Hi, we need a cordless robot that cleans swimming pools: floor, walls and waterline, 20,000 a year. The customer supplies accessories to one of the big pool makers, who reopens the price every year. So aim for €120 to build, and don't count on a rise later. They also carry the warranty, so whatever wears against the pool must come off with ordinary hand tools.

Pools are up to 2.5 m deep and chlorinated, and the robot will lie in the sun all summer. It should run two hours on a charge at about 55 W, be ready again after two hours, and travel at least 10 m a minute. Pass 15 cubic metres of water an hour, and keep back sand from 150 microns up. It should hold 2.5 litres of debris, up to 1 kg wet, which the owner empties without tools or turning the robot over. People lift it out one-handed, so 7.5 kg at most when drained, and it has to fit in 500 x 450 x 270 mm. It must be sealed to IP68 and stop when it leaves the water. The 8.6 mm child's finger probe mustn't reach the pump from outside. They already stock a charger, 25.2 V and 3.5 A with a four-pin M8 plug, so use that.

We're an ordinary consumer goods maker: our own moulding and assembly halls, and contract shops nearby for castings, machining, sheet metal, tube, rubber, textiles, springs, electronics, plating and painting. Motors, cells, seals and connectors come from the catalogue trade.

The designer's answer:

## What the pool asks

- **Depth.** 2.5 m of water is 25 kPa on every dry space.
- **Energy.** 55 W for 2 h is 110 Wh.
- **Buoyancy.** At 7.5 kg, anything that displaces over 7.5 litres floats.
- **Lifting.** 6.5 kg of robot, 1 kg of debris and half a litre of trapped water make about 80 N.
- **Climbing.** I aim for about 6 N of weight under water, set with foam and ballast. That is an estimate until the tank test.

## Layout

| Question | Choice | Loses, and why |
|---|---|---|
| What stays dry | One flat box; the body floods | A dry body: 400 x 300 x 150 mm is 18 litres, and floats at 7.5 kg |
| Brush drive | Geared from each wheel | Own motors: two more gear motors and two more sealed shafts, against €120 |
| Jet | 40° back from vertical | Straight up: hardly any pull on a wall; straight back: nothing holds it there (below) |
| Debris | Basket lifted out under a hood | A tray below: the owner must turn the robot over |

Two large front wheels steer by their difference in speed. One small free wheel carries the tail and skids sideways in turns.

## Water, jet and wall

Water enters behind the brushes through a 140 x 24 mm throat and lifts a silicone flap. It passes out through 120 micron mesh, runs under a cowl over the dry box, and leaves through an axial impeller. The basket holds 3.0 litres. About half a litre of water stays below its windows until it is tipped out.

The impeller is 62 mm across with a 48 mm pitch. At 2,700 rpm, without slip, it moves 2.16 m/s through 26.7 cm², or 21 m³/h. With slip and losses I expect 14 to 15 at the motor's rated 0.14 N m, with no reserve. Wound for 24 V, the pump would fall to about 15 x 18 / 24 = 11 as the pack empties to 18 V. So it is wound for 18 V, and held to 2,700 rpm on a full pack too.

At 15 m³/h, 4.2 kg/s leaves the 64 mm duct at 1.3 m/s, which gives 5.4 N. Only the front wheels drive, so only their share of the load grips. With a friction of 0.6, the pull up a wall is at most:

- jet straight away from the wall, 26 mm ahead of the rear axle: 5.4 x 26 / 314 x 0.6 = 0.3 N
- jet straight back: 5.4 N, but nothing holds the robot on the wall
- at 40°: 3.5 N forward plus 4.1 x 0.45 x 0.6 = 1.1 N, or 4.6 N; the jet's line meets the wall 173 mm behind the front axle, so the front wheels take 45%

That is less than the 6 N of weight, so at that trim it would slip on a wall.

Guide vanes stand between impeller and grille. Their rings leave gaps of about 7 mm, so the 8.6 mm probe stops there.

With the basket out, a finger could reach the impeller from the front. So a finger guard with slots 7 mm high closes the cowl behind the basket. Its slots add up to 150 cm², which 15 m³/h passes at 0.28 m/s, about a fifth of the speed in the duct, so it costs little flow.

## One motor for a wheel and a brush

Each side has a 37 mm gear motor, 100 rpm free and 0.35 N m. Moulded gears of module 1.5 reduce it 3.2 to 1. At three quarters of free speed the 162 mm wheel turns at 23.5 rpm, or 11.9 m/min.

The pack falls to 18 V. There a motor wound for 24 V would run free at 75 rpm, the load would still take 25, and 11.9 x 50 / 75 = 7.9 m/min. So the motors are wound for 12 V, and held to it, which keeps 11.9 to the end.

- **Wheel.** It has 0.35 x 3.2 x 0.85 = 0.95 N m. Half of 6 N at 81 mm needs 0.24.
- **Brush.** It turns 2.59 times as fast as the wheel, the same way, so it sweeps dirt back to the inlet. The 0.71 N m left over gives it 0.27 N m.
- **Teeth.** At a 1.8 N m peak the hub mesh carries 1.8 / 0.033 = 55 N. Over 7 mm of shared width that is 55 / (7 x 1.5 x 0.30) = 17 MPa at the root.
- **Bearings.** The wheel runs wet on two acetal bushes on a fixed 12 mm stainless axle. With all 80 N on one wheel they see 0.4 MPa. The lay shaft runs in a bush in the side plate, between its two gears, and in a strap at its inner end.

The side plate's bores are reamed in one jig, because they set the centres of wheel and shafts.

The current limit holds each motor to 1.2 A. The controller backs off a wheel that stays at the limit for 2 s, and stops everything after three tries.

## Keeping the box dry

The box is 171 x 176 mm in plan. Water presses on its lid with 0.025 x 171 x 176 = 750 N, so walls beside the battery prop lid and floor apart. A 3 mm cord seals the rim under 14 screws.

Each drive shaft leaves through a bronze bush and two greased lip seals. The pump shaft has two pressure seals in an aluminium flange, which also passes the motor's heat to the water.

The charger's 25.2 V sets six lithium cells in series. One row of 3.0 Ah cells gives 65 Wh, too little, so there are two rows: 21.6 V x 6 Ah = 130 Wh. Cells of 2.6 Ah cost less, but their 112 Wh would leave nothing for an ageing pack. Charging uses two M8 contacts a pole, 1.75 A each against their 3 A.

## Pieces

At 20,000 a year nearly all the plastic is injection moulded, in two-plate moulds where the shape allows. ASA goes only where the sun reaches. The hidden chassis is cheaper ABS.

| Pieces | Material | Process |
|---|---|---|
| Shell, hood, cap, deck, panels, wheel discs, knob | ASA | moulded |
| Chassis, brush hubs | ABS | moulded |
| Dry box, lid | PC-ABS | moulded with slides |
| Side plates, impeller, cowl, finger guard, bail | PP-GF30 | moulded; plates reamed; guard welded into the cowl |
| Basket and its lid | PP | moulded |
| Selector pod, lens | PC | moulded |
| Wheels, gears, bushes, straps, brush support, hinge blocks | acetal | moulded |
| Tyres, brush sleeves, wheel caps; scraper | TPE | moulded; extruded |
| Socket flap; inlet and drain flaps | silicone | moulded; die cut |
| Floats; battery pads | foam | moulded; die cut |
| Meshes | polypropylene fabric | die cut, welded in |
| Shafts; stub axles; ballast | stainless 316 | turned; cold headed; blanked |
| Detent spring | stainless 304 | coiled |
| Motor brackets, in the dry | galvanised steel | blanked, bent |
| Pump flange | aluminium 6061-T6 | turned, milled, hard anodised |
| Boards | FR4 | etched, reflowed |

Bought in: motors, couplings, battery pack, seals, bronze and polymer bushes, connectors, clips, pins, screws, nuts, washers, potting resin, and the knob's magnet and ball.

## Cables, assembly and service

No cable shows outside. Two M12 sockets in the lid serve the knob and the charging socket. Their cables have slack, so the top can be lifted 150 mm and unplugged. The battery and charging leads have different plug families, so they can't be swapped. Two electrodes in the lid tell the controller when the robot is out of the water.

1. Motors, shafts, seals, board and battery go into the box. The lid follows with the pump, and the unit is leak-tested.
2. The chassis takes its small parts, rear wheel, brush support and sealed unit.
3. Brushes go in, side plates slide over their shafts, then the cowl with its finger guard, floats and basket.
4. The top, built aside, is plugged in, lowered and screwed down. Wheels go on last.

A front tyre comes off once three caps are prised out and the three screws under them undone. A brush needs wheel, top, float, brush pinion and side plate off, and the rear tyre needs the top off.

## Check against the brief

- **Size:** met, 440 x 400 x 243 mm over brushes, wheel caps and knob, within 500 x 450 x 270.
- **Mass:** met with an empty basket, 6.5 kg and half a litre of trapped water against 7.5 kg. With 1 kg of debris it is 8.0, and whether the limit covers that must be asked of the buyer.
- **Speed:** met, 11.9 m/min against 10, to the end of a charge, as the pack never falls to the motors' 12 V.
- **Run time and power:** to be tested. 130 Wh against 110 leaves 20 for an ageing pack. The pump doesn't slow, and takes its 50 W to the end, so the total draw must be measured too. At rated load the two gear motors put out 2 x 0.35 x 7.9 = 5.5 W and take more, which makes over 55 W in all. A new pack allows 130 / 2 = 65 W, so their draw at working load has to be worked out first.
- **Recharge in 2 h:** to be tested. 6 / 3.5 = 1.7 h, plus the taper at the end.
- **15 m³/h:** missed. I expect 14 to 15 through the whole charge, with no reserve. An impeller has to be worked out for less loss, then tested with the finger guard fitted.
- **Walls and waterline:** missed on paper, with 4.6 N of pull against 6 N of weight. About 0.3 litres more foam must bring the weight to 3 N, which the jet's 3.5 N forward carries without any grip, but only with the better impeller: at 14 m³/h the jet gives 3.0 N. That holds for an empty basket: the 0.8 kg or so of grains in 1 kg of wet sand add 0.8 x 9.8 x (1 - 1 / 2.65) = 4.9 N under water, and 7.9 N is too much for 4.6. So the controller cleans the walls before the floor. The tank test must prove it, also at the waterline, where foam leaves the water. A sharp corner at the wall's foot is the hardest case. Where the foam goes has to be worked out. The hollow brush cores would hold it, but they lie 43 mm ahead of the front axle, and 3 N of lift there takes 3 x 357 / 314 = 3.4 N off the wheels that drive on the floor.
- **Sand:** missed. The mesh keeps back 120 microns, but the loose basket lid can lift about 3 mm at its front edge. The hood must press that edge onto a soft seal. How far the seal gives, and whether the hood's latches hold against it, has to be worked out. **Debris:** met, 3.0 litres against 2.5.
- **Emptying:** met, by hand from above. The basket's strength at 1 kg is to be tested.
- **IP68 at 2.5 m:** to be tested.
- **Finger probe:** met. The guide vanes stop it from outside, with gaps of about 7 mm against its 8.6, and the finger guard's 7 mm slots stop it when the basket is out.
- **Stop out of water:** to be tested with the firmware.
- **Hand tools:** met. Front tyres are quick, and so is the scraper, on three screws from below; brushes and the rear tyre are bench jobs.
- **Charger:** met in voltage, 6 x 4.2 = 25.2 V, and in the four-pin M8 socket. Still to be asked of the buyer is which pins its plug uses: on one contact a pole, 3.5 A is too much for 3 A.
- **Sun and chlorine:** to be tested over a season.
- **€120:** not costed. The shared drive, the ABS chassis and the single dry box serve it, but every piece has to be priced before moulds are ordered.

Other weak spots: the open hood may yield at its stop if someone leans on it (about 35 N, estimated), the shell's strength at the handle is unproven, and acetal needs a long soak in chlorinated water. A torn handle would drop 8 kg on someone's feet, so the shell must pass a pull test for jerked lifts, or get ribs there. The hood's lugs and hinge blocks have to be worked out for a leaning hand, and thickened if they fall short.

## Too heavy for the wall, short of water, and loose at the lid

The model below doesn't have the extra foam, the better impeller or the lid's seal yet. All hold up its release, and so does the handle's pull test, which comes first.

design.py (build123d, millimetres) builds the pieces and their assembly, and ends with product, the parts list, where each made piece names the folder of its shop programs. Its other words: bodies: what moves as one, the first standing still; joins: how the copies of a body hold; joints: a tree, each at 0 in the pose drawn; stops: copies that meet at the end of a range; couples: gears, screws, belts and cables; followers: pushed along until they touch; rolls: how it runs on the floor; springs: their two ends; cables: drawn only; order: each copy with the way it comes from, and how far; show: about six seconds of the product at work; along: threaded on before the wire is fixed; limbs: a latch, tab or flap that bends as part of its piece; yearly: how many are made in a year; spec: the ratings, loads, sizes and flows of such a product; drives: what moves each axis; tools: tool points with their payload. Part 1 of 4:

FILE: design.py
"""Cordless three-wheeled pool cleaner. x runs from nose to tail, the left side is -y, and the wheel axis is at x = 0."""

import math
from collections import namedtuple
from functools import cache

from build123d import *


# ---------------------------------------------------------------- the skin
# A cage is rows of points on the +y half; its creases are {index: length over which the corner is rounded}.
WALL, SEAM = 3, 0.4
AXLE_Z, BARREL_R = 81, 69
DECK_Z = AXLE_Z + BARREL_R

# Sides of hood and cap, from the middle of the nose round to the tail: foot, flare, throat, brow, shoulder
HELMET = [
    [(-12, 0, 142), (-12, 46, 142), (-12, 64, 142), (-12, 97, 142), (-7, 110, 142), (10, 117, 142), (42, 123, 142), (77, 129, 142), (112, 132, 142), (157, 130, 142), (200, 108, 142), (240, 78, 142), (270, 40, 142), (281, 0, 142)],
    [(-3, 0, 150), (-3, 44, 150), (-3, 60, 150), (-3, 91, 150), (2, 104, 150), (16, 111, 150), (45, 119, 150), (77, 125, 150), (112, 127, 150), (157, 125, 150), (200, 105, 150), (240, 76, 150), (270, 39, 150), (280, 0, 150)],
    [(4, 0, 156), (5, 42, 156), (7, 55, 156), (11, 79, 157), (17, 91, 157), (28, 101, 158), (51, 112, 159), (79, 119, 159), (112, 122, 159), (157, 121, 159), (200, 102, 160), (240, 75, 160), (270, 38, 160), (280, 0, 160)],
    [(3, 0, 164), (3, 41, 164), (9, 51, 165), (19, 66, 166), (28, 78, 167), (39, 90, 168), (56, 101, 170), (80, 111, 170), (112, 115, 171), (157, 114, 171), (200, 98, 172), (240, 73, 173), (269, 37, 174), (279, 0, 174)],
    [(-16, 0, 178), (-15, 43, 178), (-5, 49, 179), (6, 61, 181), (17, 73, 183), (31, 85, 184), (51, 95, 185), (78, 103, 185), (112, 107, 186), (157, 105, 188), (200, 91, 192), (240, 68, 196), (268, 35, 198), (278, 0, 198)],
    [(-7, 0, 206), (-6, 37, 206), (9, 49, 205), (19, 58, 205), (30, 69, 207), (44, 79, 209), (62, 86, 211), (85, 91, 213), (115, 92, 216), (160, 86, 219), (202, 74, 221), (240, 57, 222), (267, 31, 222), (277, 0, 222)],
    [(7, 0, 250), (8, 29, 250), (26, 42, 250), (36, 49, 250), (46, 56, 250), (58, 63, 250), (73, 68, 250), (94, 72, 250), (120, 72, 250), (162, 67, 250), (203, 57, 250), (239, 44, 250), (265, 25, 250), (275, 0, 250)],
]
HELMET_CREASES = {4: 6}, {1: 5, 2: 3}

# Top of hood and cap: x, then (y, z) at the middle, the scoop's floor and rim, the ridge's top and foot, the shoulder and beyond
CROWN = [
    (-30, (0, 186), (13, 186), (20, 185.5), (31, 184), (44, 174), (70, 168), (140, 150)),
    (-5, (0, 208), (14, 208), (21, 207.5), (35, 206), (48, 194), (72, 189), (140, 170)),
    (16, (0, 221), (15, 220.5), (22, 220), (39, 218.5), (50, 206), (74, 201), (140, 180)),
    (27, (0, 220.5), (15, 220.5), (23, 225), (42, 223.5), (52, 210.5), (76, 205), (140, 184)),
    (52, (0, 230), (18, 230), (26, 232.5), (46, 231), (54, 218.5), (80, 211), (140, 189)),
    (86, (0, 238.5), (20, 238), (29, 238), (49, 236.5), (56, 225.5), (84, 215.5), (140, 191)),
    (133, (0, 240.5), (21, 240), (30, 239.5), (51, 237.5), (57, 229), (85, 219), (140, 193)),
    (183, (0, 238), (21, 237), (30, 236), (52, 233), (57, 227.5), (83, 219.5), (140, 195)),
    (223, (0, 232.5), (21, 231.5), (30, 230.5), (52, 227), (57, 224), (82, 217), (140, 195)),
    (255, (0, 227), (21, 226), (30, 225), (51, 221), (57, 219.5), (82, 213), (140, 193)),
    (295, (0, 219), (21, 218), (30, 217), (51, 213.5), (57, 212), (82, 206), (140, 187)),
]
CROWN_CREASES, SHOULDER_R = ({2: 4, 3: 4}, {1: 3, 2: 3, 3: 4, 4: 3}), 3

# Side panels: x, then the half width at each of the heights
PANEL_HEIGHTS = 0, 50, 100, 143, 171, 195, 220
PANEL = [
    (77, 150, 148, 141, 126, 113, 100, 86),
    (112, 150, 148, 143, 131, 115, 102, 89),
    (157, 143, 144, 142, 129, 114, 101, 86),
    (205, 129, 132, 132, 122, 109, 97, 84),
    (250, 107, 111, 113, 103, 93, 84, 74),
    (295, 78, 83, 84, 77, 69, 62, 54),
    (355, 37, 42, 42, 37, 32, 27, 21),
]
SPLIT_FOOT, APEX, SPLIT_TOP, TAIL = (111, 147), (157, 202), (186, 236), (277, 216)
BACK_LINE = [APEX, (193, 191), (224, 178), (255, 160), (288, 137), (317, 113), (335, 92), (344, 65)]
HEEL_LINE = [(338, 37), (320, 19), (290, 13.5), (255, 15)]
LEDGE_LINE = [SPLIT_FOOT, (136, 134), (160, 119), (190, 93), (218, 65), (243, 37), (264, 21), (290, 18)]

# Neck under the cap, from the middle of its back round to the front
NECK = [
    [(288, 0, 118), (282, 40, 118), (256, 76, 118), (213, 99, 118), (170, 106, 118), (140, 107, 118)],
    [(264, 0, 156), (258, 35, 156), (237, 66, 160), (204, 87, 168), (167, 97, 176), (140, 99, 178)],
    [(261, 0, 185), (254, 30, 185), (232, 57, 187), (200, 78, 191), (163, 91, 194), (140, 94, 195)],
    [(274, 0, 217), (264, 29, 216), (237, 57, 213), (201, 76, 210), (160, 88, 206), (140, 90, 205)],
    [(282, 0, 232), (270, 30, 232), (241, 57, 232), (202, 74, 232), (160, 83, 232), (140, 85, 232)],
]

# Black body: x, then (y, z) above the ledge, at the shoulder, on the flank, in the cove, and at the flange
FLANK = [
    (-80, (144, 175), (149, 130), (151, 80), (152, 36), (153, 17), (153.5, 4)),
    (-20, (142, 175), (149, 135), (151, 80), (152, 36), (153, 17), (153.5, 4)),
    (45, (126, 175), (147, 142), (151, 80), (154, 36), (166, 17), (167, 4)),
    (85, (100, 170), (146, 142), (152, 80), (156, 36), (171, 17), (172, 4)),
    (115, (100, 162), (145, 137), (152, 80), (156, 36), (170, 17), (171, 4)),
    (160, (110, 145), (145, 109), (149, 68), (152, 35), (161, 17), (162, 4)),
    (205, (110, 110), (138, 68), (140, 48), (142, 31), (148, 17), (149, 4)),
    (240, (100, 72), (123, 39), (125, 31), (127, 24), (132, 16), (133, 4)),
    (260, (88, 54), (109, 30), (111, 25), (114, 20), (119, 15), (120, 4)),
    (276, (76, 48), (95, 27), (97, 23), (100, 19), (105, 15), (106, 4)),
]
FLANK_CREASES = {}, {2: 6, 5: 4}

# Mudguard: angle about the wheel axis, then (y, radius) inside the body, at its foot, in the cove, on the crest and at the lip.
# Below the axis it runs straight down.
GUARD = [
    (202, (126, 60), (136, 67), (142, 72), (146.5, 75), (151.5, 76)),
    (176, (124, 60), (135, 67), (142, 72), (146.5, 75), (152.5, 76)),
    (150, (112, 62), (126, 69), (138, 75), (145, 82), (154.5, 83.5)),
    (135, (106, 63), (123, 70), (139, 78), (148, 89.5), (161, 90)),
    (116, (104, 63), (123, 70), (141, 80), (151, 94), (179, 92)),
    (90, (104, 63), (124, 70), (143, 81), (153, 95), (189, 92)),
    (60, (106, 63), (125, 70), (142, 81), (151, 94), (192, 91)),
    (30, (108, 63), (124, 70), (139, 80), (147, 92), (188, 89.5)),
    (3, (108, 63), (122, 70), (135, 80), (143, 91), (179, 88.5)),
    (-25, (108, 63), (122, 70), (135, 80), (142.5, 91), (174.5, 88.8)),
    (-52, (108, 63), (122, 70), (135, 80), (142, 91), (173, 89)),
]
GUARD_CREASES = {}, {3: 6}

# ---------------------------------------------------------------- sizes; places are (x, z) in the side view, y is from the middle
DRAFT, LEAST_DRAFT = 1, 0.6
SIDES = {"Left": -1, "Right": 1}
# thread-forming screws: diameter, then pilot hole, clearance hole and boss
BIG, MID, SMALL = (4.2, 3.3, 4.6, 8.6), (3.5, 2.8, 3.9, 7.4), (2.9, 2.3, 3.3, 6.2)

# Wheels and brushes. A wheel's own z runs outward from its inner edge.
WHEEL_R, WHEEL_Y, WHEEL_W, TREAD_RIBS, TREAD_H, DRUM_R, DRUM_W, TYRE_KEYS = 81, 155, 43, 60, 3, 75.4, 38, 6
CAP_CIRCLE_R, CAP_ANGLE, BIG_CAP, SMALL_CAP, DISC_SEAT = 58.5, 29, (27, 21), (19.5, 12), 36
STRETCH, TYRE_STRETCH = 0.022, 0.005  # by which the rear tyre, and the keyed and clamped drive tyres, are moulded tight
CAP_SQUEEZE, CAP_WALL = 1 / 15, 2.2  # by which a wheel cap's plug is moulded larger than its socket, and the plug's wall
WHEEL_VENT, BRUSH_VENT = (64.3, 16), (15, 12)  # radius and diameter of the holes by which wheels and brush cores flood and drain
HUB_FROM, HUB_TO, AXLE_D, WHEEL_BUSH_L, BEAD, HUB_LIP, HUB_LIP_L = 6.5, 33.5, 12, 8, 2, 1, 2
BRUSH_R, FIN_BEND, FIN_T = 45, 1, (1.8, 1)  # the fitted fins reach FIN_BEND past the floor, which bends them back; they are so thick at root and tip
BRUSH, BRUSH_Y, BRUSH_L, FINS, SLEEVE_R, CORE_R, BRUSH_KEYS = (-43, BRUSH_R - FIN_BEND), 6, 135, 22, 29, 25.5, 4
SLEEVE_TIGHT, FIN_GROWTH = 1.1, 1  # the sleeve's bore is moulded so much under the core's radius; stretched on, it carries its fins so much further out, to BRUSH_R
SUPPORT_CAP_TOP, SUPPORT_CAP_SCREW = 24, (-22, 15)  # from the brushes' axis
REAR, REAR_R, REAR_W, REAR_RIM_R, REAR_RIBS, WELL_Y = (314, 38), 38, 36, 32, 24, 19.5

# Gear train: motor pinion, idler, lay gear, lay pinion, hub gear (3.2 : 1); hub gear, idler, brush pinion (1 : 2.59)
MODULE, PINION, IDLER_GEAR, LAY_GEAR, HUB_GEAR, GEAR_W, BACKLASH, MESH_GAP = 1.5, 17, 30, 21, 44, 8, 0.2, 0.1
SHAFT_D, JOURNAL_D, FLATS, CLIP_GROOVE = 8, 6, {8: 7, 6: 5.5, 5: 4.5}, (6, 0.8)  # each diameter's size over its flat; the groove takes a DIN 6799 clip 6
SLIP_PLAY, RUNNING_PLAY, GEAR_PLAY, BUSH_PLAY = 0.12, 0.3, 0.2, 0.04  # of moulded bores, of those that carry gear shafts, and of shafts in bought bushes
MOTOR, LAY_ANGLE, MOTOR_Y, MOTOR_RPM, MOTOR_NM = (111, 43), -12, 63, 100, 0.35
PLATE_Y, PLATE_T, INNER_GEAR_Y, OUTER_GEAR_Y, BUSH_Y, STUB_BOSS_Y, STUB_END_Y, SHAFT_END_Y = 143, 3, 133, 156, 154, 160, 190, 167
STRAP_Y, STRAP_W, STRAP_POST, STUD_END_Y, LAY_END_Y = (129.2, 132.7), 13, 25, 131.5, 127.7  # the strap is the lay shaft's inner bearing
COUPLING_Y, COUPLING_D, COUPLING_L, COUPLING_HUB, COUPLING_TONGUE = 86.6, 15, 16, 5.4, (3, 2.4)  # Oldham coupling: its middle, and its sizes
SEAL_BUSH, SEAL_BUSH_Y, DRIVE_SEAL, CONE_Y, CROSS_END_Y = (10, 16, 10), 95, (10, 18, 5), (128, 131.7), 148  # bore, outside and width; the cone leads the seals' lips on
END_BUSH = 6, 8, 6, 12, 1  # bore, outside, length, flange and its thickness
FEET, FOOT_Y, FOOT_T = [(45, 24), (88, 24), (66, 104)], 122, 3

# Chassis
FLOOR_Z, FLOOR_TOP, ROOF_Z, SHROUD_X = 10, 13, 93.5, 4
TOWERS = [(20, 118, 134), (140, 127, 114), (212, 122, 55)]
DECK_POST, SUPPORT_SCREWS, FLOAT_PEG, FLOAT_W, ROOF_SLOT = (300, 47, 110), (-56, -36), (-40, 123), 35, (-36, 38, 9, 50)
INLET_X, INLET_SIZE, INLET_R, INLET_TOP, INLET_FLARE = 56, (28, 144), 12, 22, 14
LIP_BEAD = 1.6, 1.8  # width and height
SCRAPER_X, SCRAPER_L, SCRAPER_SCREWS = 83, 200, (-80, 0, 80)
SCRAPER_SECTION = [(-9, 0), (5, 0), (5, -2), (-6.6, -2), (-7.4, -9.4), (-8.6, -9.4)]
DRAIN, DRAIN_SIZE, DRAIN_SCREWS = (180, 126), (24, 20), [(-20, -9), (-20, 9)]
BALLAST, BALLAST_SIZE, BALLAST_PITCH, BALLAST_Z = (58, 101), (56, 28, 3), 32, 20

# Sealed unit
BOX_X, BOX_SIZE, BOX_R, BOX_WALL, BOX_Z, BOX_TOP, CHANNEL_Z, EAR_Z, CORD = 178.5, (171, 176), 12, 3.5, 15.5, 64, 59, 61, 3
LID_SCREWS = [(x, s * y) for x, y in ((130, 98), (180, 98), (235, 98), (83, 24), (83, 70), (274, 29), (274, 62)) for s in (-1, 1)]
BOX_EARS = [(x, s * 100) for x in (152, 208) for s in (-1, 1)]
BRACKET_T, BRACKET_Z, BRACKET_W, BRACKET_H, BRACKET_FOOT, BRACKET_R, BRACKET_HOLES = 1.5, 23, 40, 38.5, 17, 4, (15, 11)
PACK_X, PACK_SIZE, PACK_Z, CELL_D, PAD_T, PAD_Y = 169, (57, 136, 39), 20.5, 19.5, 6, 50
BOARD_AT, BOARD_SIZE, BOARD_T = (230, 0, 24), (54, 150), 1.6
BOARD_HOLES = [(a * 22.5, b * 70) for a in (-1, 1) for b in (-1, 1)]
PLUGS = {"pack": (-19, -52), "left motor": (-19, -32), "right motor": (-19, 32), "electrodes": (-19, 52), "pump": (20, -46), "selector": (20, 46), "charge": (2, -66)}
CHARGE_PITCH, CHARGE_ROW = 3, 1  # Micro-Fit 3.0 header of the charging lead: its pins' pitch, and their row from its middle
PORT, ELECTRODE = (240, 70), (208, 70)
LID_APRONS = [(76.8, 115.5), (94, 115.5), (103, 106.5), (182, 106.5)], [(258, 60), (277, 60)]

# Pump; depths are measured down its axis from the grille
GRILLE, PUMP_TILT, DUCT_R, GRILLE_RINGS, GRILLE_SPOKES, GRILLE_DEPTH = (288, 137), 40, 32, (8, 20), 5, 8
IMPELLER_DEPTH, IMPELLER_H, BLADES, BLADE_PITCH, BLADE_RISE, DUCT_DEPTH, DUCT_EAR_Y = 50, 14, 4, 48, 9, 52, 42
POD_DEPTH, POD_W, PUMP_D, PUMP_L, PUMP_BOSS, PUMP_SCREW_R, PUMP_RPM, PUMP_NM = 71, 100, 45, 45, 2, 16, 2700, 0.14
ROTOR_D, ROTOR_NOSE, IMPELLER_BORE, PUMP_SEAL, IMPELLER_WASHER = 8, 6.6, 5, (8, 16, 5), (5.3, 10, 1)
FLANGE_D, FLANGE_T, FLANGE_SPIGOT, FLANGE_NOSE, FLANGE_CORD, FLANGE_GROOVE = 46, 4, 25, (22, 13), (38, 1.5), (2, 1.15)
FLANGE_LEAD_IN, SPIGOT_PLAY = (0.3, 1), 0.1
STATOR_RINGS, STATOR_DEPTH, STATOR_H = (8, 16, 24), 24, 7  # guide vanes, whose rings keep a child's finger from the impeller

# Cowl: it leads the water from the basket's meshes to the impeller, and shuts out the rest of the flooded body
COWL_PLAN, COWL_LEAN, COWL_WALL, COWL_TOP = [(166, 104.4), (210, 56), (282.5, 56)], 3.5, 2.4, 186
COWL_DEPTH, COWL_BACK, COWL_EAR, FIN_X = 38, 34.8, (84, 109.5), (74, 76.2)
FINGER_GUARD_X, FINGER_SLOT, FINGER_GRID = (160, 162), (7, 2.5), (70, 12, 6)  # the slots' height and the bars between them; the lowest slot's foot, rows and columns

# Basket
BASKET_X, BASKET_W, BASKET_R, BASKET_TOP, BASKET_STEP, BASKET_WALL, MESH_T = (20, 159), 176, (54, 10), 195, (76.5, 72), 2, 0.3
BASKET_BAR, BASKET_WINDOWS_Z, SIDE_WINDOWS_X, BASKET_GRIP = 6, (80, 180), (82, 145), (110, 236)
BAIL, BAIL_BAR, BAIL_ARM, BAIL_PIN = (85, 190), (145, 157), (90.3, 3.6), (3, 10)  # the pivot, the folded bar from and to in x, an arm's y and thickness
BAIL_SWING, PIN_GRIP = 153, 0.04  # until its arms meet the fins; by which the holes for grooved pins are moulded tight
FLAP_SCREWS, FLAP_T, FLAP_ROOT, FLAP_LIFT = [(32, -25), (32, 25)], 1.5, 41, 60
FLAP_PLAN, FLAP_R = [(27, -36), (46, -72.5), (71, -72.5), (71, 72.5), (46, 72.5), (27, 36)], 6

# Top: handle, hood, knob, panels and socket
HANDLE, HANDLE_R = [(-45, -72), (-8.5, -99), (-8.5, 99), (-45, 72)], 1.5
OPENING = [(-5, 104.5), (2, 108), (14, 104), (50, 111), (110, 111), (114, 108.5), (126, 108.5), (130, 111), (225, 111), (250, 103), (280, 88)]  # its ear carries a panel's boss
HINGE, HINGE_Y, HINGE_SEAT, HOOD_PULL, HOOD_SWING, GRIP, TONGUE = (4, 147), 60, 128, 30, 81, (158, 42), (178.8, 209.5)
KNOB, KNOB_TILT, KNOB_D, KNOB_H, KNOB_RIBS, LENS_D, SETTINGS, SETTING_STEP = (221, 229.5), 7, 40, 10.4, 36, 26, 5, 45
MAGNET_R, DETENT_R, DETENT_FLOOR, POST_D, SELECTOR_X, SELECTOR_D, SELECTOR_EAR = 12, 17.8, -11, 12, 8, 42, (26.5, -13.5)
SELECTOR_SEAT, SELECTOR_KEY, SELECTOR_KEY_D, SELECTOR_KEY_PLAY = -7, (0, 2 - SELECTOR_D / 2), 3, 0.2  # the board's ledge in the pod, and the key that sets its Hall switches under the magnet's path
LAMP_ARCS, LAMP_R, LAMP_SPAN = 3, (8.8, 10.8), 75
KNOB_STOP, MAGNET_D, MAGNET_H = (6, 4), 5, 2
SPRING_D, SPRING_WIRE, SPRING_FITTED, SPRING_FREE, SELECTOR_CABLE = 3.8, 0.4, 8.7, 12, 12
CAP_SCREW, CAP_SEAT = (-12, 50), -27.5  # in the knob's frame
TAB_T, TAB_W, SHELL_TAB, PEG_TAB, PEG_D = 2.4, 11, (120, 113, 146.5), (200, 118, 91), 5  # a panel's tabs: one is screwed to the shell, one drops over a peg
DECK_TABS = [(-83, 89, -26), (19, 63, -14)]  # and two are screwed under the deck; in the pump's frame
JACK, JACK_Y, WELL_D, FLAP_ANCHOR, FLAP_BALL = (314, 72), 57, 18, (295, 72), (318, 77, 76)
CUP_D, CUP_DEPTH = 14.4, 17  # behind the socket
FLAP_PLUG_D, FLAP_LEAD_IN = WELL_D + 1.4, 40  # the plug that seals the well, and the angle of its lead-in

# Bought units
GEAR_MOTOR_SPUR_D = 37  # gearbox diameter
GEAR_MOTOR_SPUR_GEARS = 24  # gearbox length
GEAR_MOTOR_SPUR_CAN = 34.5  # motor diameter
GEAR_MOTOR_SPUR_CAN_L = 30.8  # motor length behind the gearbox
GEAR_MOTOR_SPUR_OFF = 7  # shaft from the gearbox's middle
GEAR_MOTOR_SPUR_SHAFT = 6  # shaft diameter
GEAR_MOTOR_SPUR_FLAT = 5.5  # shaft over its flat
GEAR_MOTOR_SPUR_SHAFT_L = 21  # shaft's end from the front
GEAR_MOTOR_SPUR_FLAT_L = 12  # length of the flat
GEAR_MOTOR_SPUR_BOSS = 12  # boss round the shaft, diameter
GEAR_MOTOR_SPUR_BOSS_H = 6  # boss height
GEAR_MOTOR_SPUR_RING = 31  # circle of the six M3 threads, diameter
GEAR_MOTOR_SPUR_ENCODER = 0  # length of the encoder, 0 without
# Panel sockets to IEC 61076-2: contacts' places, pin, thread for the plug, insert, depth for the plug, thread in the panel and its pitch,
# front end above the seat, housing behind it, solder ends, flange's diameter and thickness, nut's flats and thickness
Socket = namedtuple("Socket", "spots pin mate core deep thread pitch face tail cup flange flange_t nut nut_t")
M8_4 = Socket([(a * 1.24, b * 1.24) for a in (-1, 1) for b in (-1, 1)], 1, 8, 5.4, 7, 10, 0.75, 8, 7, 3, 13, 2, 12, 2.5)
M12_4 = Socket([(a * 1.77, b * 1.77) for a in (-1, 1) for b in (-1, 1)], 1, 12, 8.4, 9, 16, 1.5, 10, 9, 4, 20, 3, 19, 3)
M12_8 = M12_4._replace(spots=[(0, 0), (0, -2.75), *((a * x, y) for x, y in ((1.2, 2.48), (2.68, 0.6), (2.15, -1.7)) for a in (-1, 1))], pin=0.8)
PLUG_REACH, PLUG_RING, PLUG_CUP, PLUG_BODY, PLUG_CABLE = 8.5, (20, 14), (10, 8.7), (19, 55), 4.5  # M12 cable plug: thread's length, ring, cup round the pins, body, cable
SOLDER_TAG_HOLE = 4.3  # screw hole
SOLDER_TAG_RING = 7  # ring's outside diameter
SOLDER_TAG_T = 0.3  # sheet thickness
SOLDER_TAG_BEND = 5.5  # from the screw to the bend
SOLDER_TAG_TAIL = 8.5  # from the bend to the tail's end
SOLDER_TAG_WIDE = 3.5  # tail width
SOLDER_TAG_EYE = 1.6  # wire eye
SOLDER_TAG_ANGLE = 0  # the tail's rise from flat


# ---------------------------------------------------------------- helpers
def eased(points, creases):
    """The control points of a smooth line through the points, which turns sharply at its creases."""
    line, free = [], []
    for k, p in enumerate(points):
        if k in creases:
            before, after = (p + (q - p) * min(creases[k] / (q - p).length, 0.33) for q in (points[k - 1], points[k + 1]))
            line += [before, p, after]
        else:
            free += [(len(line), p)] * (0 < k < len(points) - 1)
            line.append(p)
    for _ in range(6):
        for i, p in free:
            line[i] = (p * 6 - line[i - 1] - line[i + 1]) / 4
    return line


def halved(line):
    """The same smooth line, with twice the control points."""
    inner = [p for a, b, c in zip(line, line[1:], line[2:]) for p in ((a + b) / 2, (a + b * 6 + c) / 8)]
    return [line[0], *inner, (line[-2] + line[-1]) / 2, line[-1]]


def sections(cage, creases=({}, {}), inset=0.0, whole=True, ring=False):
    """Fine rows of control points on a cage's surface, moved in by inset. whole: the other half is added; ring: the rows close."""
    rows, across = [[Vector(p) for p in row] for row in cage], creases[1]
    if whole:
        middle = len(rows[0]) - 1
        rows = [[Vector(p.X, -p.Y, p.Z) for p in row[:0:-1]] + row for row in rows]
        across = {middle + way * k: size for k, size in across.items() for way in (1, -1)}
    rows = [eased(row, across) for row in rows]
    for row in rows * ring:
        row[1:-1] = [Vector(row[0].X, row[1].Y / 3, row[0].Z), *row[1:-1], Vector(row[0].X, row[-2].Y / 3, row[0].Z)]
    rows = list(zip(*(halved(halved(eased(column, creases[0]))) for column in zip(*map(halved, rows)))))

    def moved(i, j):
        along = rows[min(i + 1, len(rows) - 1)][j] - rows[max(i - 1, 0)][j]
        return rows[i][j] - along.cross(rows[i][min(j + 1, len(rows[i]) - 1)] - rows[i][max(j - 1, 0)]).normalized() * inset

    fine = [[moved(i, j) for j in range(len(row))] for i, row in enumerate(rows)]
    for row in fine * ring:
        row[0], row[-1] = [Vector(row[1].X, 0, row[1].Z)] * 2
    return fine


def lofted(rows, ends, close=lambda row: []):
    """The solid through fine rows. The first and last lie on the planes of ends; close gives the corners that shut a row."""
    wires, rows = [], rows[:1] + rows[1 + (len(rows) % 6 == 3) :]  # a loft through 21, 33 or 45 rows ripples
    for k, row in enumerate(rows):
        corners = [Vector(p) for p in close(row)]
        if k in (0, len(rows) - 1):
            plane = ends[k > 0]
            row, corners = ([p - plane.z_dir * (p - plane.origin).dot(plane.z_dir) for p in line] for line in (row, corners))
        knots = [0] * 3 + list(range(len(row) - 2)) + [len(row) - 3] * 3
        back = [row[-1], *corners, row[0]]
        wires.append(Wire([Edge.make_bspline(row, knots, 3), *(Edge.make_line(a, b) for a, b in zip(back, back[1:]) if (a - b).length > 1e-4)]))
    return Solid.make_loft(wires)


def across(sketch, y0, y1):
    """A side view (x, z), drawn on Plane.XY, as a solid from y0 to y1."""
    return Solid.extrude(Plane.XZ.offset(-y0) * sketch.face(), (0, y1 - y0, 0))


def outline(*runs):
    """A face inside runs of points, each an arc of three or a spline of more; straight lines join the runs."""
    with BuildSketch() as shape:
        with BuildLine():
            for run, following in zip(runs, runs[1:] + runs[:1]):
                if len(run) > 1:
                    {2: Line, 3: ThreePointArc}.get(len(run), Spline)(*run)
                if math.dist(run[-1], following[0]) > 1e-6:
                    Line(run[-1], following[0])
        make_face()
    return shape.sketch


def polygon(*points):
    return outline(*([p] for p in points))


def beside(run, gap):
    """A run of points moved to its right by gap."""
    line = Edge.make_spline([Vector(p) for p in run])
    ways = (line.tangent_at(Vector(p)) for p in run)
    return [(x + way.Y * gap, z - way.X * gap) for (x, z), way in zip(run, ways)]


def polar(radius, angle, centre=(0, 0)):
    return centre[0] + radius * math.cos(math.radians(angle)), centre[1] + radius * math.sin(math.radians(angle))


def both(*shapes):
    return [*shapes, *(shape.mirror(Plane.XZ) for shape in shapes)]


def turned(*profile):
    """A solid of revolution about z through (radius, z) corners."""
    return Solid.revolve(Plane.XZ * polygon(*profile).face(), 360, Axis.Z)


def rod(d, z0, z1, draft=0.0):
    """A round of diameter d at z0 that narrows toward z1 by the draft."""
    return turned((0, z0), (d / 2, z0), (d / 2 - abs(z1 - z0) * math.tan(math.radians(draft)), z1), (0, z1))


def rounded(points, radius):
    with BuildSketch() as shape:
        add(polygon(*points))
        fillet(shape.vertices(), radius)
    return shape.sketch


def oblong(length, width, radius=0.0, centre=(0, 0)):
    corners = [(centre[0] + a * length / 2, centre[1] + b * width / 2) for a, b in ((-1, -1), (1, -1), (1, 1), (-1, 1))]
    return rounded(corners, radius) if radius else polygon(*corners)


def prism(sketch, z0, z1, draft=0.0):
    """A sketch raised or sunk from z0 to z1; it narrows on the way by the draft."""
    face = Pos(0, 0, z0) * sketch.face()
    if not draft:
        return Solid.extrude(face, (0, 0, z1 - z0))
    far = Pos(0, 0, z1 - z0) * face.outer_wire().offset_2d(-abs(z1 - z0) * math.tan(math.radians(draft)), Kind.INTERSECTION)
    return Solid.make_loft([face.outer_wire(), far], ruled=True)


def block(xs, ys, zs, draft=0.0):
    """A box between two x, two y and two z, narrowing from the first z to the second."""
    less = abs(zs[1] - zs[0]) * math.tan(math.radians(draft))
    (x0, x1), (y0, y1) = sorted(xs), sorted(ys)
    if not draft:
        return Solid.make_box(x1 - x0, y1 - y0, abs(zs[1] - zs[0]), Plane((x0, y0, min(zs))))
    return Solid.make_loft([Wire.make_polygon([(x0 + e, y0 + e, z), (x1 - e, y0 + e, z), (x1 - e, y1 - e, z), (x0 + e, y1 - e, z)]) for z, e in zip(zs, (0, less))], ruled=True)


def web(profile, y, thick, root, angle=0.0, depth=70):
    """A rib with that side view. It has its thickness at root, and thins by its draft along -z, turned by angle about y."""
    return across(profile, y - thick, y + thick) & Pos(root[0], y, root[1]) * Rot(0, angle, 0) * block((-90, 90), (-thick / 2, thick / 2), (0, -depth), 0.6)


def drawn(depth):
    """What a wall of that depth leans by the least draft."""
    return depth * math.tan(math.radians(LEAST_DRAFT))


def boss(screw, tip, root):
    """A boss for that screw, with draft from its root to its tip."""
    return rod(screw[3], tip, root, -0.8)


def pilot(screw, tip, floor):
    """The boss's hole, with a lead-in. It has its size halfway down."""
    way, r, taper = math.copysign(1, floor - tip), screw[1] / 2, drawn(abs(floor - tip) / 2)
    return turned((0, tip - way), (r + 0.45, tip - way), (r + 0.45, tip), (r + taper, tip + way * 0.5), (r - taper, floor), (0, floor))


def around(shape, count, start=0.0, step=None):
    return [Rot(0, 0, start + k * (step or 360 / count)) * shape for k in range(count)]


def at(origin, way, x_dir=None):
    return Location(Plane(origin, x_dir=x_dir, z_dir=way))


def on_axle(centre, y, side=1, angle=0.0):
    """A frame on a cross axis: its z points outward on that side, its x at that angle in the side view."""
    x, z = polar(1, angle)
    return at((centre[0], side * y, centre[1]), (0, side, 0), (x, 0, z))


def inside(shapes, skin):
    """The parts of bosses and ribs that stay under a skin."""
    return [part for shape in shapes for part in (shape & skin).solids()]


def pitch(a, b):
    return MODULE * (a + b) / 2 + MESH_GAP


def meeting(a, ra, b, rb):
    """The place ra from a and rb from b, left of the way from a to b."""
    gap = math.dist(a, b)
    return polar(ra, bearing(a, b) + math.degrees(math.acos((ra**2 + gap**2 - rb**2) / (2 * ra * gap))), a)


def bearing(a, b):
    return math.degrees(math.atan2(b[1] - a[1], b[0] - a[0]))


def meshed(a, teeth_a, angle_a, b, teeth_b):
    """The angle at which gear b lies in mesh with gear a; the one nearest to upright."""
    angle = bearing(a, b) + 180 + 180 / teeth_b - (angle_a - bearing(a, b)) * teeth_a / teeth_b
    return angle - round((angle - 90) * teeth_b / 360) * 360 / teeth_b


def involute(teeth):
    """The outline of a 20 degree spur gear, with a tooth on +x."""
    r = MODULE * teeth / 2
    base, root, tip = r * math.cos(math.radians(20)), r - 1.25 * MODULE, r + MODULE
    inv = lambda radius: math.tan(a := math.acos(min(base / radius, 1))) - a
    half = lambda radius: math.degrees((math.pi * MODULE - BACKLASH) / (4 * r) + inv(r) - inv(radius))
    radii = [root, *(max(base, root + 0.3) * (1 - t) + tip * t for t in (0.15, 0.45, 0.75, 1))]
    flanks = [[polar(radius, k * 360 / teeth + way * half(radius)) for radius in radii[::-way]] for k in range(teeth) for way in (-1, 1)]
    return outline(*flanks)


def d_hole(d, flat, z0, z1, draft=0.0):
    """A hole for a shaft with a flat on +x. It has its size at z0, and widens by the draft."""
    half = math.degrees(math.acos(2 * flat / d - 1))
    return prism(outline([polar(d / 2, a) for a in (half, 180, -half)]), z0, z1, -draft)


AXLE = 0, AXLE_Z
LAY = polar(pitch(HUB_GEAR, PINION), LAY_ANGLE, AXLE)
IDLER = meeting(LAY, pitch(LAY_GEAR, IDLER_GEAR), MOTOR, pitch(IDLER_GEAR, PINION))
BRUSH_IDLER = meeting(AXLE, pitch(HUB_GEAR, PINION), BRUSH, pitch(PINION, PINION))
STRAP_TURN = bearing(IDLER, LAY)
STRAP_STUDS = IDLER, polar(STRAP_POST, STRAP_TURN, LAY)
PUMP = Pos(GRILLE[0], 0, GRILLE[1]) * Rot(0, PUMP_TILT, 0)
DIAL = Pos(KNOB[0], 0, KNOB[1]) * Rot(0, KNOB_TILT, 0)
GEARBOX_X = MOTOR[0] + GEAR_MOTOR_SPUR_OFF
MOTOR_SCREWS = [polar(GEAR_MOTOR_SPUR_RING / 2, a) for a in (60, 120, 240, 300)]  # four of the 37 mm gear motor's six M3
LID_TOP, BASKET_FLOOR = BOX_TOP + WALL, INLET_TOP + BASKET_WALL
UP, DOWN, FLIP = (0, 0, 1), (0, 0, -1), Rot(180, 0, 0)
HUB_ENDS = Pos(0, 0, HUB_FROM) * FLIP, Pos(0, 0, HUB_TO)
PANEL_TABS = [Pos(SHELL_TAB), Pos(PEG_TAB), *(PUMP * Pos(place) * Pos(0, 0, -TAB_T) for place in DECK_TABS)]  # each on its tab's underside
SEAL_Y = SEAL_BUSH_Y + SEAL_BUSH[2]
BUSH_END_Y = PLATE_Y - 0.1


# ---------------------------------------------------------------- bodies that the covers are cut from
@cache
def helmet(inset=0.0):
    """Hood and cap as one body."""
    levels = [Plane.XY.offset(row[0][2] + way * inset / 4) for row, way in ((HELMET[0], -1), (HELMET[-1], 1))]
    sides = lofted(sections(HELMET, HELMET_CREASES, inset, ring=True), levels)
    rows = sections([[(x, *p) for p in row] for x, *row in CROWN], CROWN_CREASES, inset)
    sky = lofted(rows, [Plane.YZ.offset(row[0]) for row in (CROWN[0], CROWN[-1])], lambda row: [(p.X, p.Y, 280) for p in (row[-1], row[0])])
    with BuildPart() as body:
        add(sides)
        add(sky, mode=Mode.SUBTRACT)
    return body.part


@cache
def panel_body(inset=0.0):
    """All that lies between the middle and the right panel's face."""
    rows = sections([[(x, w, z) for w, z in zip(widths, PANEL_HEIGHTS)] for x, *widths in PANEL], inset=-inset, whole=False)
    return lofted(rows, [Plane.YZ.offset(row[0]) for row in (PANEL[0], PANEL[-1])], lambda row: [(p.X, inset - 20, p.Z) for p in (row[-1], row[0])])


@cache
def neck(inset=0.0):
    levels = [Plane.XY.offset(row[0][2] + way * inset) for row, way in ((NECK[0], -1), (NECK[-1], 1))]
    return lofted(sections(NECK, inset=-inset), levels)


@cache
def flank(inset=0.0):
    rows = sections([[(x, 0, row[0][1] + 20), *((x, *p) for p in row)] for x, *row in FLANK], FLANK_CREASES, inset)
    return lofted(rows, [Plane.YZ.offset(FLANK[0][0] + inset), Plane.YZ.offset(FLANK[-1][0] - inset)])


@cache
def guard(inset=0.0):
    """The right mudguard, filled down into the body. Its inside runs out past the lip."""

    def spot(angle, y, radius):
        bend = min(max(angle, 2), 178)
        x, z = polar(math.radians(angle - bend) * WHEEL_R, bend + 90, polar(radius, bend, AXLE))
        return Vector(x, y, z)

    cage = [[spot(angle, *p) for p in row[:-1]] + [spot(angle, *(b + (b - a) * inset / 8 for a, b in zip(*row[-2:])))] for angle, *row in GUARD]
    ends = [Plane.XY.offset(spot(row[0], 0, WHEEL_R).Z - inset / 5) for row in (GUARD[0], GUARD[-1])]
    inward = lambda p: Vector(0, p.Y, min(p.Z, AXLE_Z)) + Vector(p.X, 0, max(p.Z - AXLE_Z, 0)).normalized() * (50 - inset)
    return lofted(sections(cage, GUARD_CREASES, inset, whole=False), ends, lambda row: [inward(row[-1]), inward(row[0])])


@cache
def side_view(inset=0.0):
    """The black body seen from the side: the barrel, the flat under the hood and the ledge under the panels."""
    ledge, radius = beside(LEDGE_LINE, inset), BARREL_R - inset
    with BuildSketch() as view:
        with BuildLine():
            Polyline(ledge[-1], (ledge[-1][0], 0), (-radius - 1.5, 0), (-radius, AXLE_Z))
            RadiusArc((-radius, AXLE_Z), (0, DECK_Z - inset), radius)
            Polyline((0, DECK_Z - inset), (95, DECK_Z - inset), ledge[0])
            Spline(*ledge)
        make_face()
    return across(view.sketch, -200, 200)


# ---------------------------------------------------------------- covers
def on_line(a, b, x, gap=0.0):
    """The point at x on the line through a and b, moved to the line's right by gap."""
    slope = (b[1] - a[1]) / (b[0] - a[0])
    return x, a[1] + slope * (x - a[0]) - gap * math.hypot(1, slope)


def shoulder(cover):
    """The cover's edges on the crease between the sides and the top."""
    crease = helmet().edges().sort_by(Axis.Z)[-1]
    return cover.edges().filter_by(lambda edge: edge.length > 100 and crease.distance_to(edge @ 0.5) < 0.01)


@cache
def make_hood(pin_holes=True):
    rim, (x, z), (grip_x, grip_y) = DECK_Z + SEAM, HINGE, GRIP
    lug = polygon((x - 9.7, z + 7.6), (x - 3, z - 2.3), (x - 1, z - 3.6), (x + 1.5, z - 3.6), (x + 3.6, z - 1.5), (x + 3.6, z + 1), (x + 1, z + 7.6))
    lugs = both(web(lug, HINGE_Y - 1.7, 4.2, (x - 12, z + 8), HOOD_PULL - 90))
    with BuildPart() as hood:
        add(helmet())
        add(helmet(WALL) - lugs, mode=Mode.SUBTRACT)
        add(across(polygon((-40, rim), (on_line(SPLIT_FOOT[::-1], APEX[::-1], rim)[1] - SEAM / 2, rim), (APEX[0] - SEAM / 2, APEX[1]), on_line(APEX, SPLIT_TOP, 200, -SEAM / 2), (-40, 255)), -150, 150) + lugs, mode=Mode.INTERSECT)
        pocket = rounded([(grip_x, 1.8 - grip_y), (grip_x + 50, 0.4 - grip_y), (grip_x + 50, grip_y - 0.4), (grip_x, grip_y - 1.8)], 6)
        add(prism(pocket, 215, 250), mode=Mode.SUBTRACT)
        # the finger pocket's cheeks end in the tongues that the cap's latches hold
        tip_x, tip_z = TONGUE
        cheek = polygon((tip_x - 60, tip_z + 31), (tip_x - 1, tip_z - 1.5), (tip_x, tip_z - 0.5), (tip_x, tip_z), (tip_x - 3, tip_z + 3.6), (tip_x - 3, tip_z + 5.2), (tip_x, tip_z + 24), (tip_x, tip_z + 34))
        scoop = across(polygon((grip_x - 34.5, 239.3), (grip_x + 0.6, 219.7), (grip_x + 1.5, 221.2), (grip_x - 32, 241.5)), -grip_y - 1.2, grip_y + 1.2)
        add(inside([Part() + [scoop, *both(web(cheek, grip_y + 1.2, 3.2, (tip_x - 62, tip_z + 34), HOOD_PULL - 90, 90))]], helmet(WALL / 2)))
        if pin_holes:
            add(hood_cores(), mode=Mode.SUBTRACT)
        fillet(shoulder(hood), SHOULDER_R)
    return hood.part


def hood_cores(reach=HINGE_Y + 5):
    return both(on_axle(HINGE, 0) * rod(2.96, HINGE_Y - 6, reach))


def cap_bosses():
    return [DIAL * Pos(CAP_SCREW[0], s * CAP_SCREW[1]) for s in (-1, 1)]


@cache
def under_roof(gap):
    """All that lies under the cap's lower edge."""
    return across(polygon(on_line(APEX, TAIL, 120, gap), on_line(APEX, TAIL, 300, gap), (300, 100), (120, 100)), -150, 150)


@cache
def make_rear_cap():
    ear_y, ear_z = SELECTOR_EAR
    with BuildPart() as cap:
        add(helmet())
        add(helmet(WALL), mode=Mode.SUBTRACT)
        x, z = TONGUE  # the latches
        latch = polygon((x + 3.6, z + 26), (x + 7.5, z + 26), (x + 5.1, z + 18.5), (x + 1.3, z + 0.1), (x + 0.1, z + 0.1), (x - 2.1, z + 2.7), (x - 2.1, z + 3.1), (x + 0.95, z + 7.5))
        add(both(*inside([web(latch, GRIP[1] + 2, 8, (x + 5, z + 28), KNOB_TILT)], helmet(WALL / 2))))
        add(across(polygon(on_line(APEX, SPLIT_TOP, 150, SEAM / 2), (300, 190), (300, 255), on_line(APEX, SPLIT_TOP, 200, SEAM / 2)), -150, 150), mode=Mode.INTERSECT)
        well = DIAL * turned((0, -WALL), (KNOB_D / 2 + 5, -WALL), (KNOB_D / 2 + 15, 7.5), (0, 7.5))
        posts = [place * boss(MID, -30, 5) for place in cap_bosses()] + [DIAL * Pos(SELECTOR_X, s * ear_y) * boss(SMALL, ear_z, 5) for s in (-1, 1)]
        add(inside([well, *posts, DIAL * block((-34.7, -32.1), (-GRIP[1] + 2.5, GRIP[1] - 2.5), (8, -31), 0.6)], helmet(WALL / 2)))  # and the finger pocket's back
        add(DIAL * turned((0, 0), (KNOB_D / 2 + 4, 0), (KNOB_D / 2 + 14, 10), (0, 10)), mode=Mode.SUBTRACT)
        add(under_roof(-SEAM / 2), mode=Mode.SUBTRACT)
        add(DIAL * Pos(-DETENT_R, 0) * rod(7.6, -1, DETENT_FLOOR - 1.8, DRAFT))  # the detent's pocket
        add(DIAL * Pos(0.5 - MAGNET_R, 0) * prism(oblong(*KNOB_STOP), -1, 2.8, 0.6))  # the knob's stop
        add([DIAL * rod(POST_D + 0.3, -5, 2), DIAL * Pos(-DETENT_R, 0) * rod(4.4, 1, DETENT_FLOOR, 0.5)], mode=Mode.SUBTRACT)
        add([place * pilot(MID, -26, -5) for place in cap_bosses()] + [DIAL * Pos(SELECTOR_X, s * ear_y) * pilot(SMALL, ear_z, -2) for s in (-1, 1)], mode=Mode.SUBTRACT)
        fillet(shoulder(cap), SHOULDER_R)
    return cap.part


@cache
def deck_body(inset=0.0):
    back = beside(BACK_LINE, inset) if inset else BACK_LINE
    return across(outline(back, [(back[-1][0] - 1, 60)], [(back[0][0], 60)]), -150, 150)


def deck_pockets(grow=0.0):
    x, y, z = DECK_POST
    return both(prism(oblong(50 + 2 * grow, 11 + 2 * grow, 5 + grow, (x + 19.5, y)), z + WALL - grow, z + 40, -1.5))


def deck_holes():
    """Mouth, diameter and depth of the holes for the cap's screws and for the deck's own"""
    x, y, z = DECK_POST
    return [(place * Pos(0, 0, CAP_SEAT) * FLIP, MID[2], 2 * WALL) for place in cap_bosses()] + [(Pos(x, s * y, z + WALL), MID[2], WALL + 1) for s in (-1, 1)]

@cache
def make_rear_deck(drilled=True):
    rim_r = DUCT_R + 0.6
    with BuildPart() as deck:
        for inset, mode in ((0.0, Mode.ADD), (WALL, Mode.SUBTRACT)):
            add([deck_body(inset), neck(inset) & under_roof(inset + SEAM / 2)], mode=mode)
        add(block((APEX[0], 360), (-150, 150), (68, 250)) & PUMP * block((-138, 150), (-160, 160), (-100, 100), DRAFT), mode=Mode.INTERSECT)
        add(both(block((140, 354), (30, 160), (55, 215)) - panel_body(WALL + SEAM)), mode=Mode.SUBTRACT)
        x = GRIP[0] + 2.3  # the finger pocket's front
        add(web(polygon((x, 198.5), (x + 3.5, 198.5), (x + 6, 201), (x + 3.2, 203.5), (x + 2.4, 220), (x + 1.8, 220), (x, 217.8)), 0, 2 * GRIP[1] - 2, (x, 198), PUMP_TILT + 180) - under_roof(WALL + SEAM / 2))
        add(web(polygon((324, 104.5), (326.5, 106.5), (332.5, 100), (332, 94.5)), 0, 108, (320, 92), PUMP_TILT + 180))  # the raised bar across the tail
        add(inside(deck_pockets(WALL), deck_body(WALL / 2)))
        add(deck_pockets(), mode=Mode.SUBTRACT)
        seats = [PUMP * Pos(place) for place in DECK_TABS]  # for the panels' tabs
        add(both(*inside([seat * boss(MID, 0, 20) for seat in seats], deck_body(WALL / 2))))
        add(both(*(seat * pilot(MID, 0, 12) for seat in seats)), mode=Mode.SUBTRACT)
        add(inside([PUMP * rod(2 * rim_r + 5, -GRILLE_DEPTH, 14, -DRAFT)], deck_body(WALL / 2) + neck(WALL / 2)))
        add(PUMP * rod(2 * rim_r, -GRILLE_DEPTH - 1, 16, -DRAFT), mode=Mode.SUBTRACT)
        add([PUMP * turned((r - 1, -GRILLE_DEPTH), (r + 1, -GRILLE_DEPTH), (r + 0.8, -1), (r - 0.8, -1)) for r in GRILLE_RINGS])
        add(PUMP * rod(2 * GRILLE_RINGS[0], -GRILLE_DEPTH, 2 - GRILLE_DEPTH))  # the floor of the inner ring keeps fingers out
        add([PUMP * spoke for spoke in around(block((GRILLE_RINGS[0], rim_r + 1), (-1, 1), (-GRILLE_DEPTH, -1.6), 2), GRILLE_SPOKES, 180)])
        # the roof lets the selector through, and has a seat for each of the cap's screws
        add(Pos(227, 0, 208.5) * Rot(0, PUMP_TILT, 0) * prism(oblong(36, 68, 10), -24, 24, -DRAFT), mode=Mode.SUBTRACT)
        add(inside([place * turned((0, CAP_SEAT), (4, CAP_SEAT), (8, CAP_SEAT + 4), (0, CAP_SEAT + 4)) for place in cap_bosses()], under_roof(WALL / 2)))
        if drilled:
            add([mouth * rod(d, -depth, 1) for mouth, d, depth in deck_holes()], mode=Mode.SUBTRACT)
    return deck.part


def tab_holes(side=1):
    """Mouth, diameter and depth of the hole in each of a panel's tabs."""
    mouths = [at((tab.position.X, side * tab.position.Y, tab.position.Z), -tab.z_axis.direction) for tab in PANEL_TABS]
    return [(mouth, PEG_D if k == 1 else MID[0] + 0.1, TAB_T + 1) for k, mouth in enumerate(mouths)]


@cache
def make_right_panel(drilled=True):
    with BuildPart() as panel:
        add(panel_body())
        add(panel_body(WALL), mode=Mode.SUBTRACT)
        back = [(APEX[0] + SEAM / 2, APEX[1] - SEAM / 2), *BACK_LINE[1:]]
        add(across(outline([on_line(SPLIT_FOOT, APEX, 100, SEAM / 2)], back + HEEL_LINE, [(100, 15)]), 20, 200), mode=Mode.INTERSECT)
        add(side_view(-SEAM) & block((0, FLANK[-1][0] + SEAM), (0, 180), (1, 170)), mode=Mode.SUBTRACT)
        tab = Rot(90, 0, 0) * block((-TAB_W / 2, TAB_W / 2), (-drawn(24), TAB_T + drawn(24)), (-24, 4.5), LEAST_DRAFT)
        add(inside([place * tab for place in PANEL_TABS], panel_body(WALL / 2)))
        if drilled:
            add([mouth * rod(d, -depth, 1) for mouth, d, depth in tab_holes()], mode=Mode.SUBTRACT)
    return panel.part


@cache
def make_left_panel(drilled=True):
    """The right panel's mirror image, with the well of the charging socket and the cup in which its back is potted."""
    well = on_axle(JACK, JACK_Y)
    with BuildPart() as panel:
        add(make_right_panel(drilled))
        add(inside([well * rod(WELL_D + 4.4, -WALL, 30, -DRAFT)], panel_body(WALL / 2)))
        add(well * rod(CUP_D + 3.6, -1, -CUP_DEPTH, LEAST_DRAFT))
        add([well * rod(WELL_D, 0, 30, -DRAFT), well * rod(M8_4.thread + 0.2, -5, 1), well * rod(CUP_D, -WALL, -CUP_DEPTH, -LEAST_DRAFT), on_axle(FLAP_ANCHOR, 70) * rod(5, 0, 30)], mode=Mode.SUBTRACT)
        mirror(about=Plane.XZ, mode=Mode.REPLACE)
    return panel.part


def make_socket_flap(ball=True):
    (x, z), well = JACK, on_axle(JACK, JACK_Y)
    shape = outline([(x - 12, z - 22), (x + 1, z - 28), (x + 14, z - 22)], [(x + 14, z + 22), (x + 1, z + 28), (x - 12, z + 22)], [(x - 12, z + 11)], [(x - 25, z + 11)], [(x - 25, z - 11)], [(x - 12, z - 11)])
    with BuildPart() as flap:
        add(panel_body(-2.2))
        add(across(shape, 40, 110), mode=Mode.INTERSECT)
        add(panel_body(-0.1), mode=Mode.SUBTRACT)
        add(inside([well * rod(FLAP_PLUG_D, 4, 30, -DRAFT), on_axle(FLAP_ANCHOR, 76) * rod(5.3, 0, 30)], panel_body(-1)))
        add(well * rod(FLAP_PLUG_D, 4, 3, FLAP_LEAD_IN))
        if ball:
            add([Pos(FLAP_BALL) * Rot(90, 0, 0) * Solid.make_sphere(4), on_axle(FLAP_BALL[::2], FLAP_BALL[1]) * rod(4.5, -9.2, 0)])
        add(inside([well * rod(WELL_D - 4, 2, 30, DRAFT)], panel_body(-0.4)), mode=Mode.SUBTRACT)
        mirror(about=Plane.XZ, mode=Mode.REPLACE)
    return flap.part


@cache
def hull(inset=0.0):
    """The black body with both mudguards."""
    with BuildPart() as body:
        add(flank(inset))
        add(side_view(inset), mode=Mode.INTERSECT)
        add(both(guard(inset)))
    return body.part


@cache
def make_shell():
    pocket_z, (slot_x, slot_y, *slot) = ROOF_Z + WALL, ROOF_SLOT
    pocket = lambda grow: prism(Sketch([Face(rounded(HANDLE, 7).wire().offset_2d(grow - 1.5))]), pocket_z + WALL - grow, DECK_Z + 3, -1.5)
    shelf = lambda z0, z1: web(oblong(16.5, z1 - z0, centre=(HINGE[0] - 3.25, (z0 + z1) / 2)), HINGE_Y, 16, (0, DECK_Z))
    with BuildPart() as shell:
        add(hull())
        add(hull(WALL), mode=Mode.SUBTRACT)
        # the wheel arches, the open bottom, and the window of the brushes
        add(both(block((-52.5, 52.5), (136.5, 210), (0, 132), 0.6)), mode=Mode.SUBTRACT)
        add(block((-100, 300), (-200, 200), (-5, FLOOR_TOP)), mode=Mode.SUBTRACT)
        add(block((-100, -20), (-200, 200), (0, 62)), mode=Mode.SUBTRACT)
        add(at((-90, 0, 56), (1, 0, 0), (0, 1, 0)) * prism(rounded([(-148, -10), (148, -10), (145, 30), (-145, 30)], 9), 0, 30), mode=Mode.SUBTRACT)
        add(inside([pocket(WALL)], side_view(WALL / 2)))
        add(pocket(0), mode=Mode.SUBTRACT)
        fillet(shell.edges(Select.LAST).filter_by(lambda edge: all(abs(math.dist(AXLE, ((edge @ t).X, (edge @ t).Z)) - BARREL_R) < 0.01 for t in (0, 0.5, 1))), HANDLE_R)
        add(both(shelf(HINGE_SEAT - 1, DECK_Z - 1)))
        add(prism(polygon(*[(x, -y) for x, y in OPENING], *OPENING[::-1]), 165, 0, 0.7), mode=Mode.SUBTRACT)
        add(web(polygon((-8.4, 151.5), (-3, 146.1), (-3, 151.5)), 0, 98, (0, 152)), mode=Mode.SUBTRACT)  # the open hood rests on this bevel
        add([prism(oblong(*slot, 3, (slot_x, s * slot_y)), pocket_z - 1, pocket_z + 4) for s in (-1, 1)] + [Pos(SUPPORT_SCREWS[1], 0) * rod(MID[2], pocket_z - 1, pocket_z + 4)], mode=Mode.SUBTRACT)
        # bosses for the chassis, seats for the hinges, and a boss and a peg for each panel
        add(both(*inside([Pos(x, y) * boss(BIG, z, z + 22) for x, y, z in TOWERS], side_view(WALL / 2))))
        add(both(*(Pos(x, y) * pilot(BIG, z, z + 11.5) for x, y, z in TOWERS)), mode=Mode.SUBTRACT)
        add(both(shelf(HINGE_SEAT - WALL, HINGE_SEAT)))
        gusset = polygon((-7.5, HINGE_SEAT - 1), (HINGE[0] + 4.5, HINGE_SEAT - 1), (HINGE[0] + 4.5, HINGE_SEAT - 4), (-7.5, HINGE_SEAT - 22))
        add(both(*(web(gusset, HINGE_Y + way * 6.2, 2.4, (0, HINGE_SEAT)) for way in (-1, 1))))
        add(both(Pos(HINGE[0], HINGE_Y) * rod(MID[2], HINGE_SEAT - 4, HINGE_SEAT + 1)), mode=Mode.SUBTRACT)
        seat, peg = PANEL_TABS[:2]
        add(both(seat * boss(MID, 0, -12) - side_view(WALL / 2), *inside([seat * boss(MID, -12, 0)], side_view(WALL / 2))))
        add(both(peg * turned((0, 7), (PEG_D / 2 - 1, 7), (PEG_D / 2 - 0.15, 4), (PEG_D / 2, -11), (0, -11)) - side_view(WALL / 2)))
        add(both(seat * pilot(MID, 0, -13)), mode=Mode.SUBTRACT)
    return shell.part


def make_hinge_block(pin_hole=True):
    top = HINGE[1] - HINGE_SEAT
    with BuildPart() as hinge:
        add([block((-6, 5), (-7.5, 7.5), (0, 3)), rod(MID[3] + 1, 2, 11.5, DRAFT / 2)])
        cheek = web(outline([(-4, 2)], [(4.5, 2)], [polar(3.3, a, (0, top)) for a in (3, 90, 177)]), 5.3, 3.1, (0, 1), 180, 26)
        add(both(cheek))
        add(pilot(MID, 0, 12), mode=Mode.SUBTRACT)
        if pin_hole:
            add(hinge_core(), mode=Mode.SUBTRACT)
    return hinge.part


def hinge_core(reach=10):
    return on_axle((0, HINGE[1] - HINGE_SEAT), 0) * rod(3.2, -10, reach)


# ---------------------------------------------------------------- knob and selector, in the knob's frame
def make_knob():
    r, floor = KNOB_D / 2, KNOB_H - 2.2
    with BuildPart() as knob:
        add(turned((POST_D / 2 + 0.25, 0.4), (POST_D / 2 + 1.8, 0.4), (POST_D / 2 + 1.9, floor - 2), (r - 4.1, floor - 2), (r - 4, 0.4), (r - 0.5, 0.4), (r - 0.7, KNOB_H - 0.4), (r - 1.1, KNOB_H), (LENS_D / 2 + 0.4, KNOB_H), (LENS_D / 2 + 0.3, floor), (POST_D / 2 + 0.15, floor)))
        add(around(block((r - 1.5, r), (-1, 1), (0.4, KNOB_H - 0.6), DRAFT), KNOB_RIBS))
        add(Pos(0, -r + 4) * rod(2.4, KNOB_H - 1, KNOB_H + 1, 10))  # the pointer
        add([block((KNOB_STOP[1] / 2 - 0.04, KNOB_STOP[1] / 2 + 2), (s * (POST_D / 2 + 0.2), s * (r - 2.5)), (floor - 1, 0.4), 0.5) for s in (-1, 1)])  # the stops
        add(Pos(MAGNET_R, 0) * rod(MAGNET_D + 5, floor - 1, 0.4, DRAFT) - rod(POST_D + 2, -1, KNOB_H))
        add(Pos(MAGNET_R, 0) * rod(MAGNET_D + 0.15, -1, 0.8 + MAGNET_H), mode=Mode.SUBTRACT)
        add([Pos(MAGNET_R, 0) * rod(MAGNET_D - 1.2, MAGNET_H, floor - 2, DRAFT), *around(Pos(DETENT_R, 0, -1) * Solid.make_sphere(2.1), SETTINGS, 90, SETTING_STEP)], mode=Mode.SUBTRACT)
    return knob.part


def make_lens():
    seat = KNOB_H - 2
    with BuildPart() as lens:
        add(turned((0, KNOB_H), (LENS_D / 2 - 0.3, KNOB_H), (LENS_D / 2, seat), (4.02, seat), (3.97, 4), (3.6, 3.5), (2.5, 3.5), (2.4, seat), (0, seat)))
        add(turned((6.7, KNOB_H - 0.4), (7.3, KNOB_H - 0.4), (7.5, KNOB_H + 0.1), (6.5, KNOB_H + 0.1)), mode=Mode.SUBTRACT)
        arc = outline(*([polar(r, way * a) for a in (-LAMP_SPAN / 2, 0, LAMP_SPAN / 2)] for r, way in zip(LAMP_R, (-1, 1))))
        add(around(prism(arc, KNOB_H - 0.4, KNOB_H + 0.1), LAMP_ARCS, 60), mode=Mode.SUBTRACT)
    return lens.part


def make_selector_pod():
    r, top, (ear_y, ear_z) = SELECTOR_D / 2, -WALL - 0.2, SELECTOR_EAR
    with BuildPart() as pod:
        add(Pos(SELECTOR_X, 0) * turned((0, top), (r - 0.3, top), (r, ear_z - 2), (r - 1.6, ear_z - 2), (r - 1.8, SELECTOR_SEAT), (r - 3, SELECTOR_SEAT), (r - 3.1, top - 2), (0, top - 2)))
        add(Pos(SELECTOR_X, 0) * Pos(SELECTOR_KEY) * rod(SELECTOR_KEY_D, top - 1, SELECTOR_SEAT - BOARD_T, LEAST_DRAFT))
        add(rod(POST_D, top - 1, KNOB_H - 2, 0.5))
        add(turned((0, top - 3), (3.6, top - 3), (3.4, 1.5), (0, 1.5)), mode=Mode.SUBTRACT)
        add(rod(8, KNOB_H - 2, 3.2, LEAST_DRAFT), mode=Mode.SUBTRACT)
        add(both(prism(oblong(9, 12, 2, (SELECTOR_X, ear_y - 1.5)), ear_z - 2, ear_z) - Pos(SELECTOR_X, 0) * rod(2 * r - 2, -20, 0)))
        add(both(Pos(SELECTOR_X, ear_y) * rod(SMALL[2], -20, ear_z + 1)), mode=Mode.SUBTRACT)
    return pod.part


def make_selector_board():
    with BuildPart() as board:
        add(rod(SELECTOR_D - 4, 0, BOARD_T))
        add(Pos(SELECTOR_KEY) * rod(SELECTOR_KEY_D + SELECTOR_KEY_PLAY, 0, BOARD_T), mode=Mode.SUBTRACT)
    return board.part
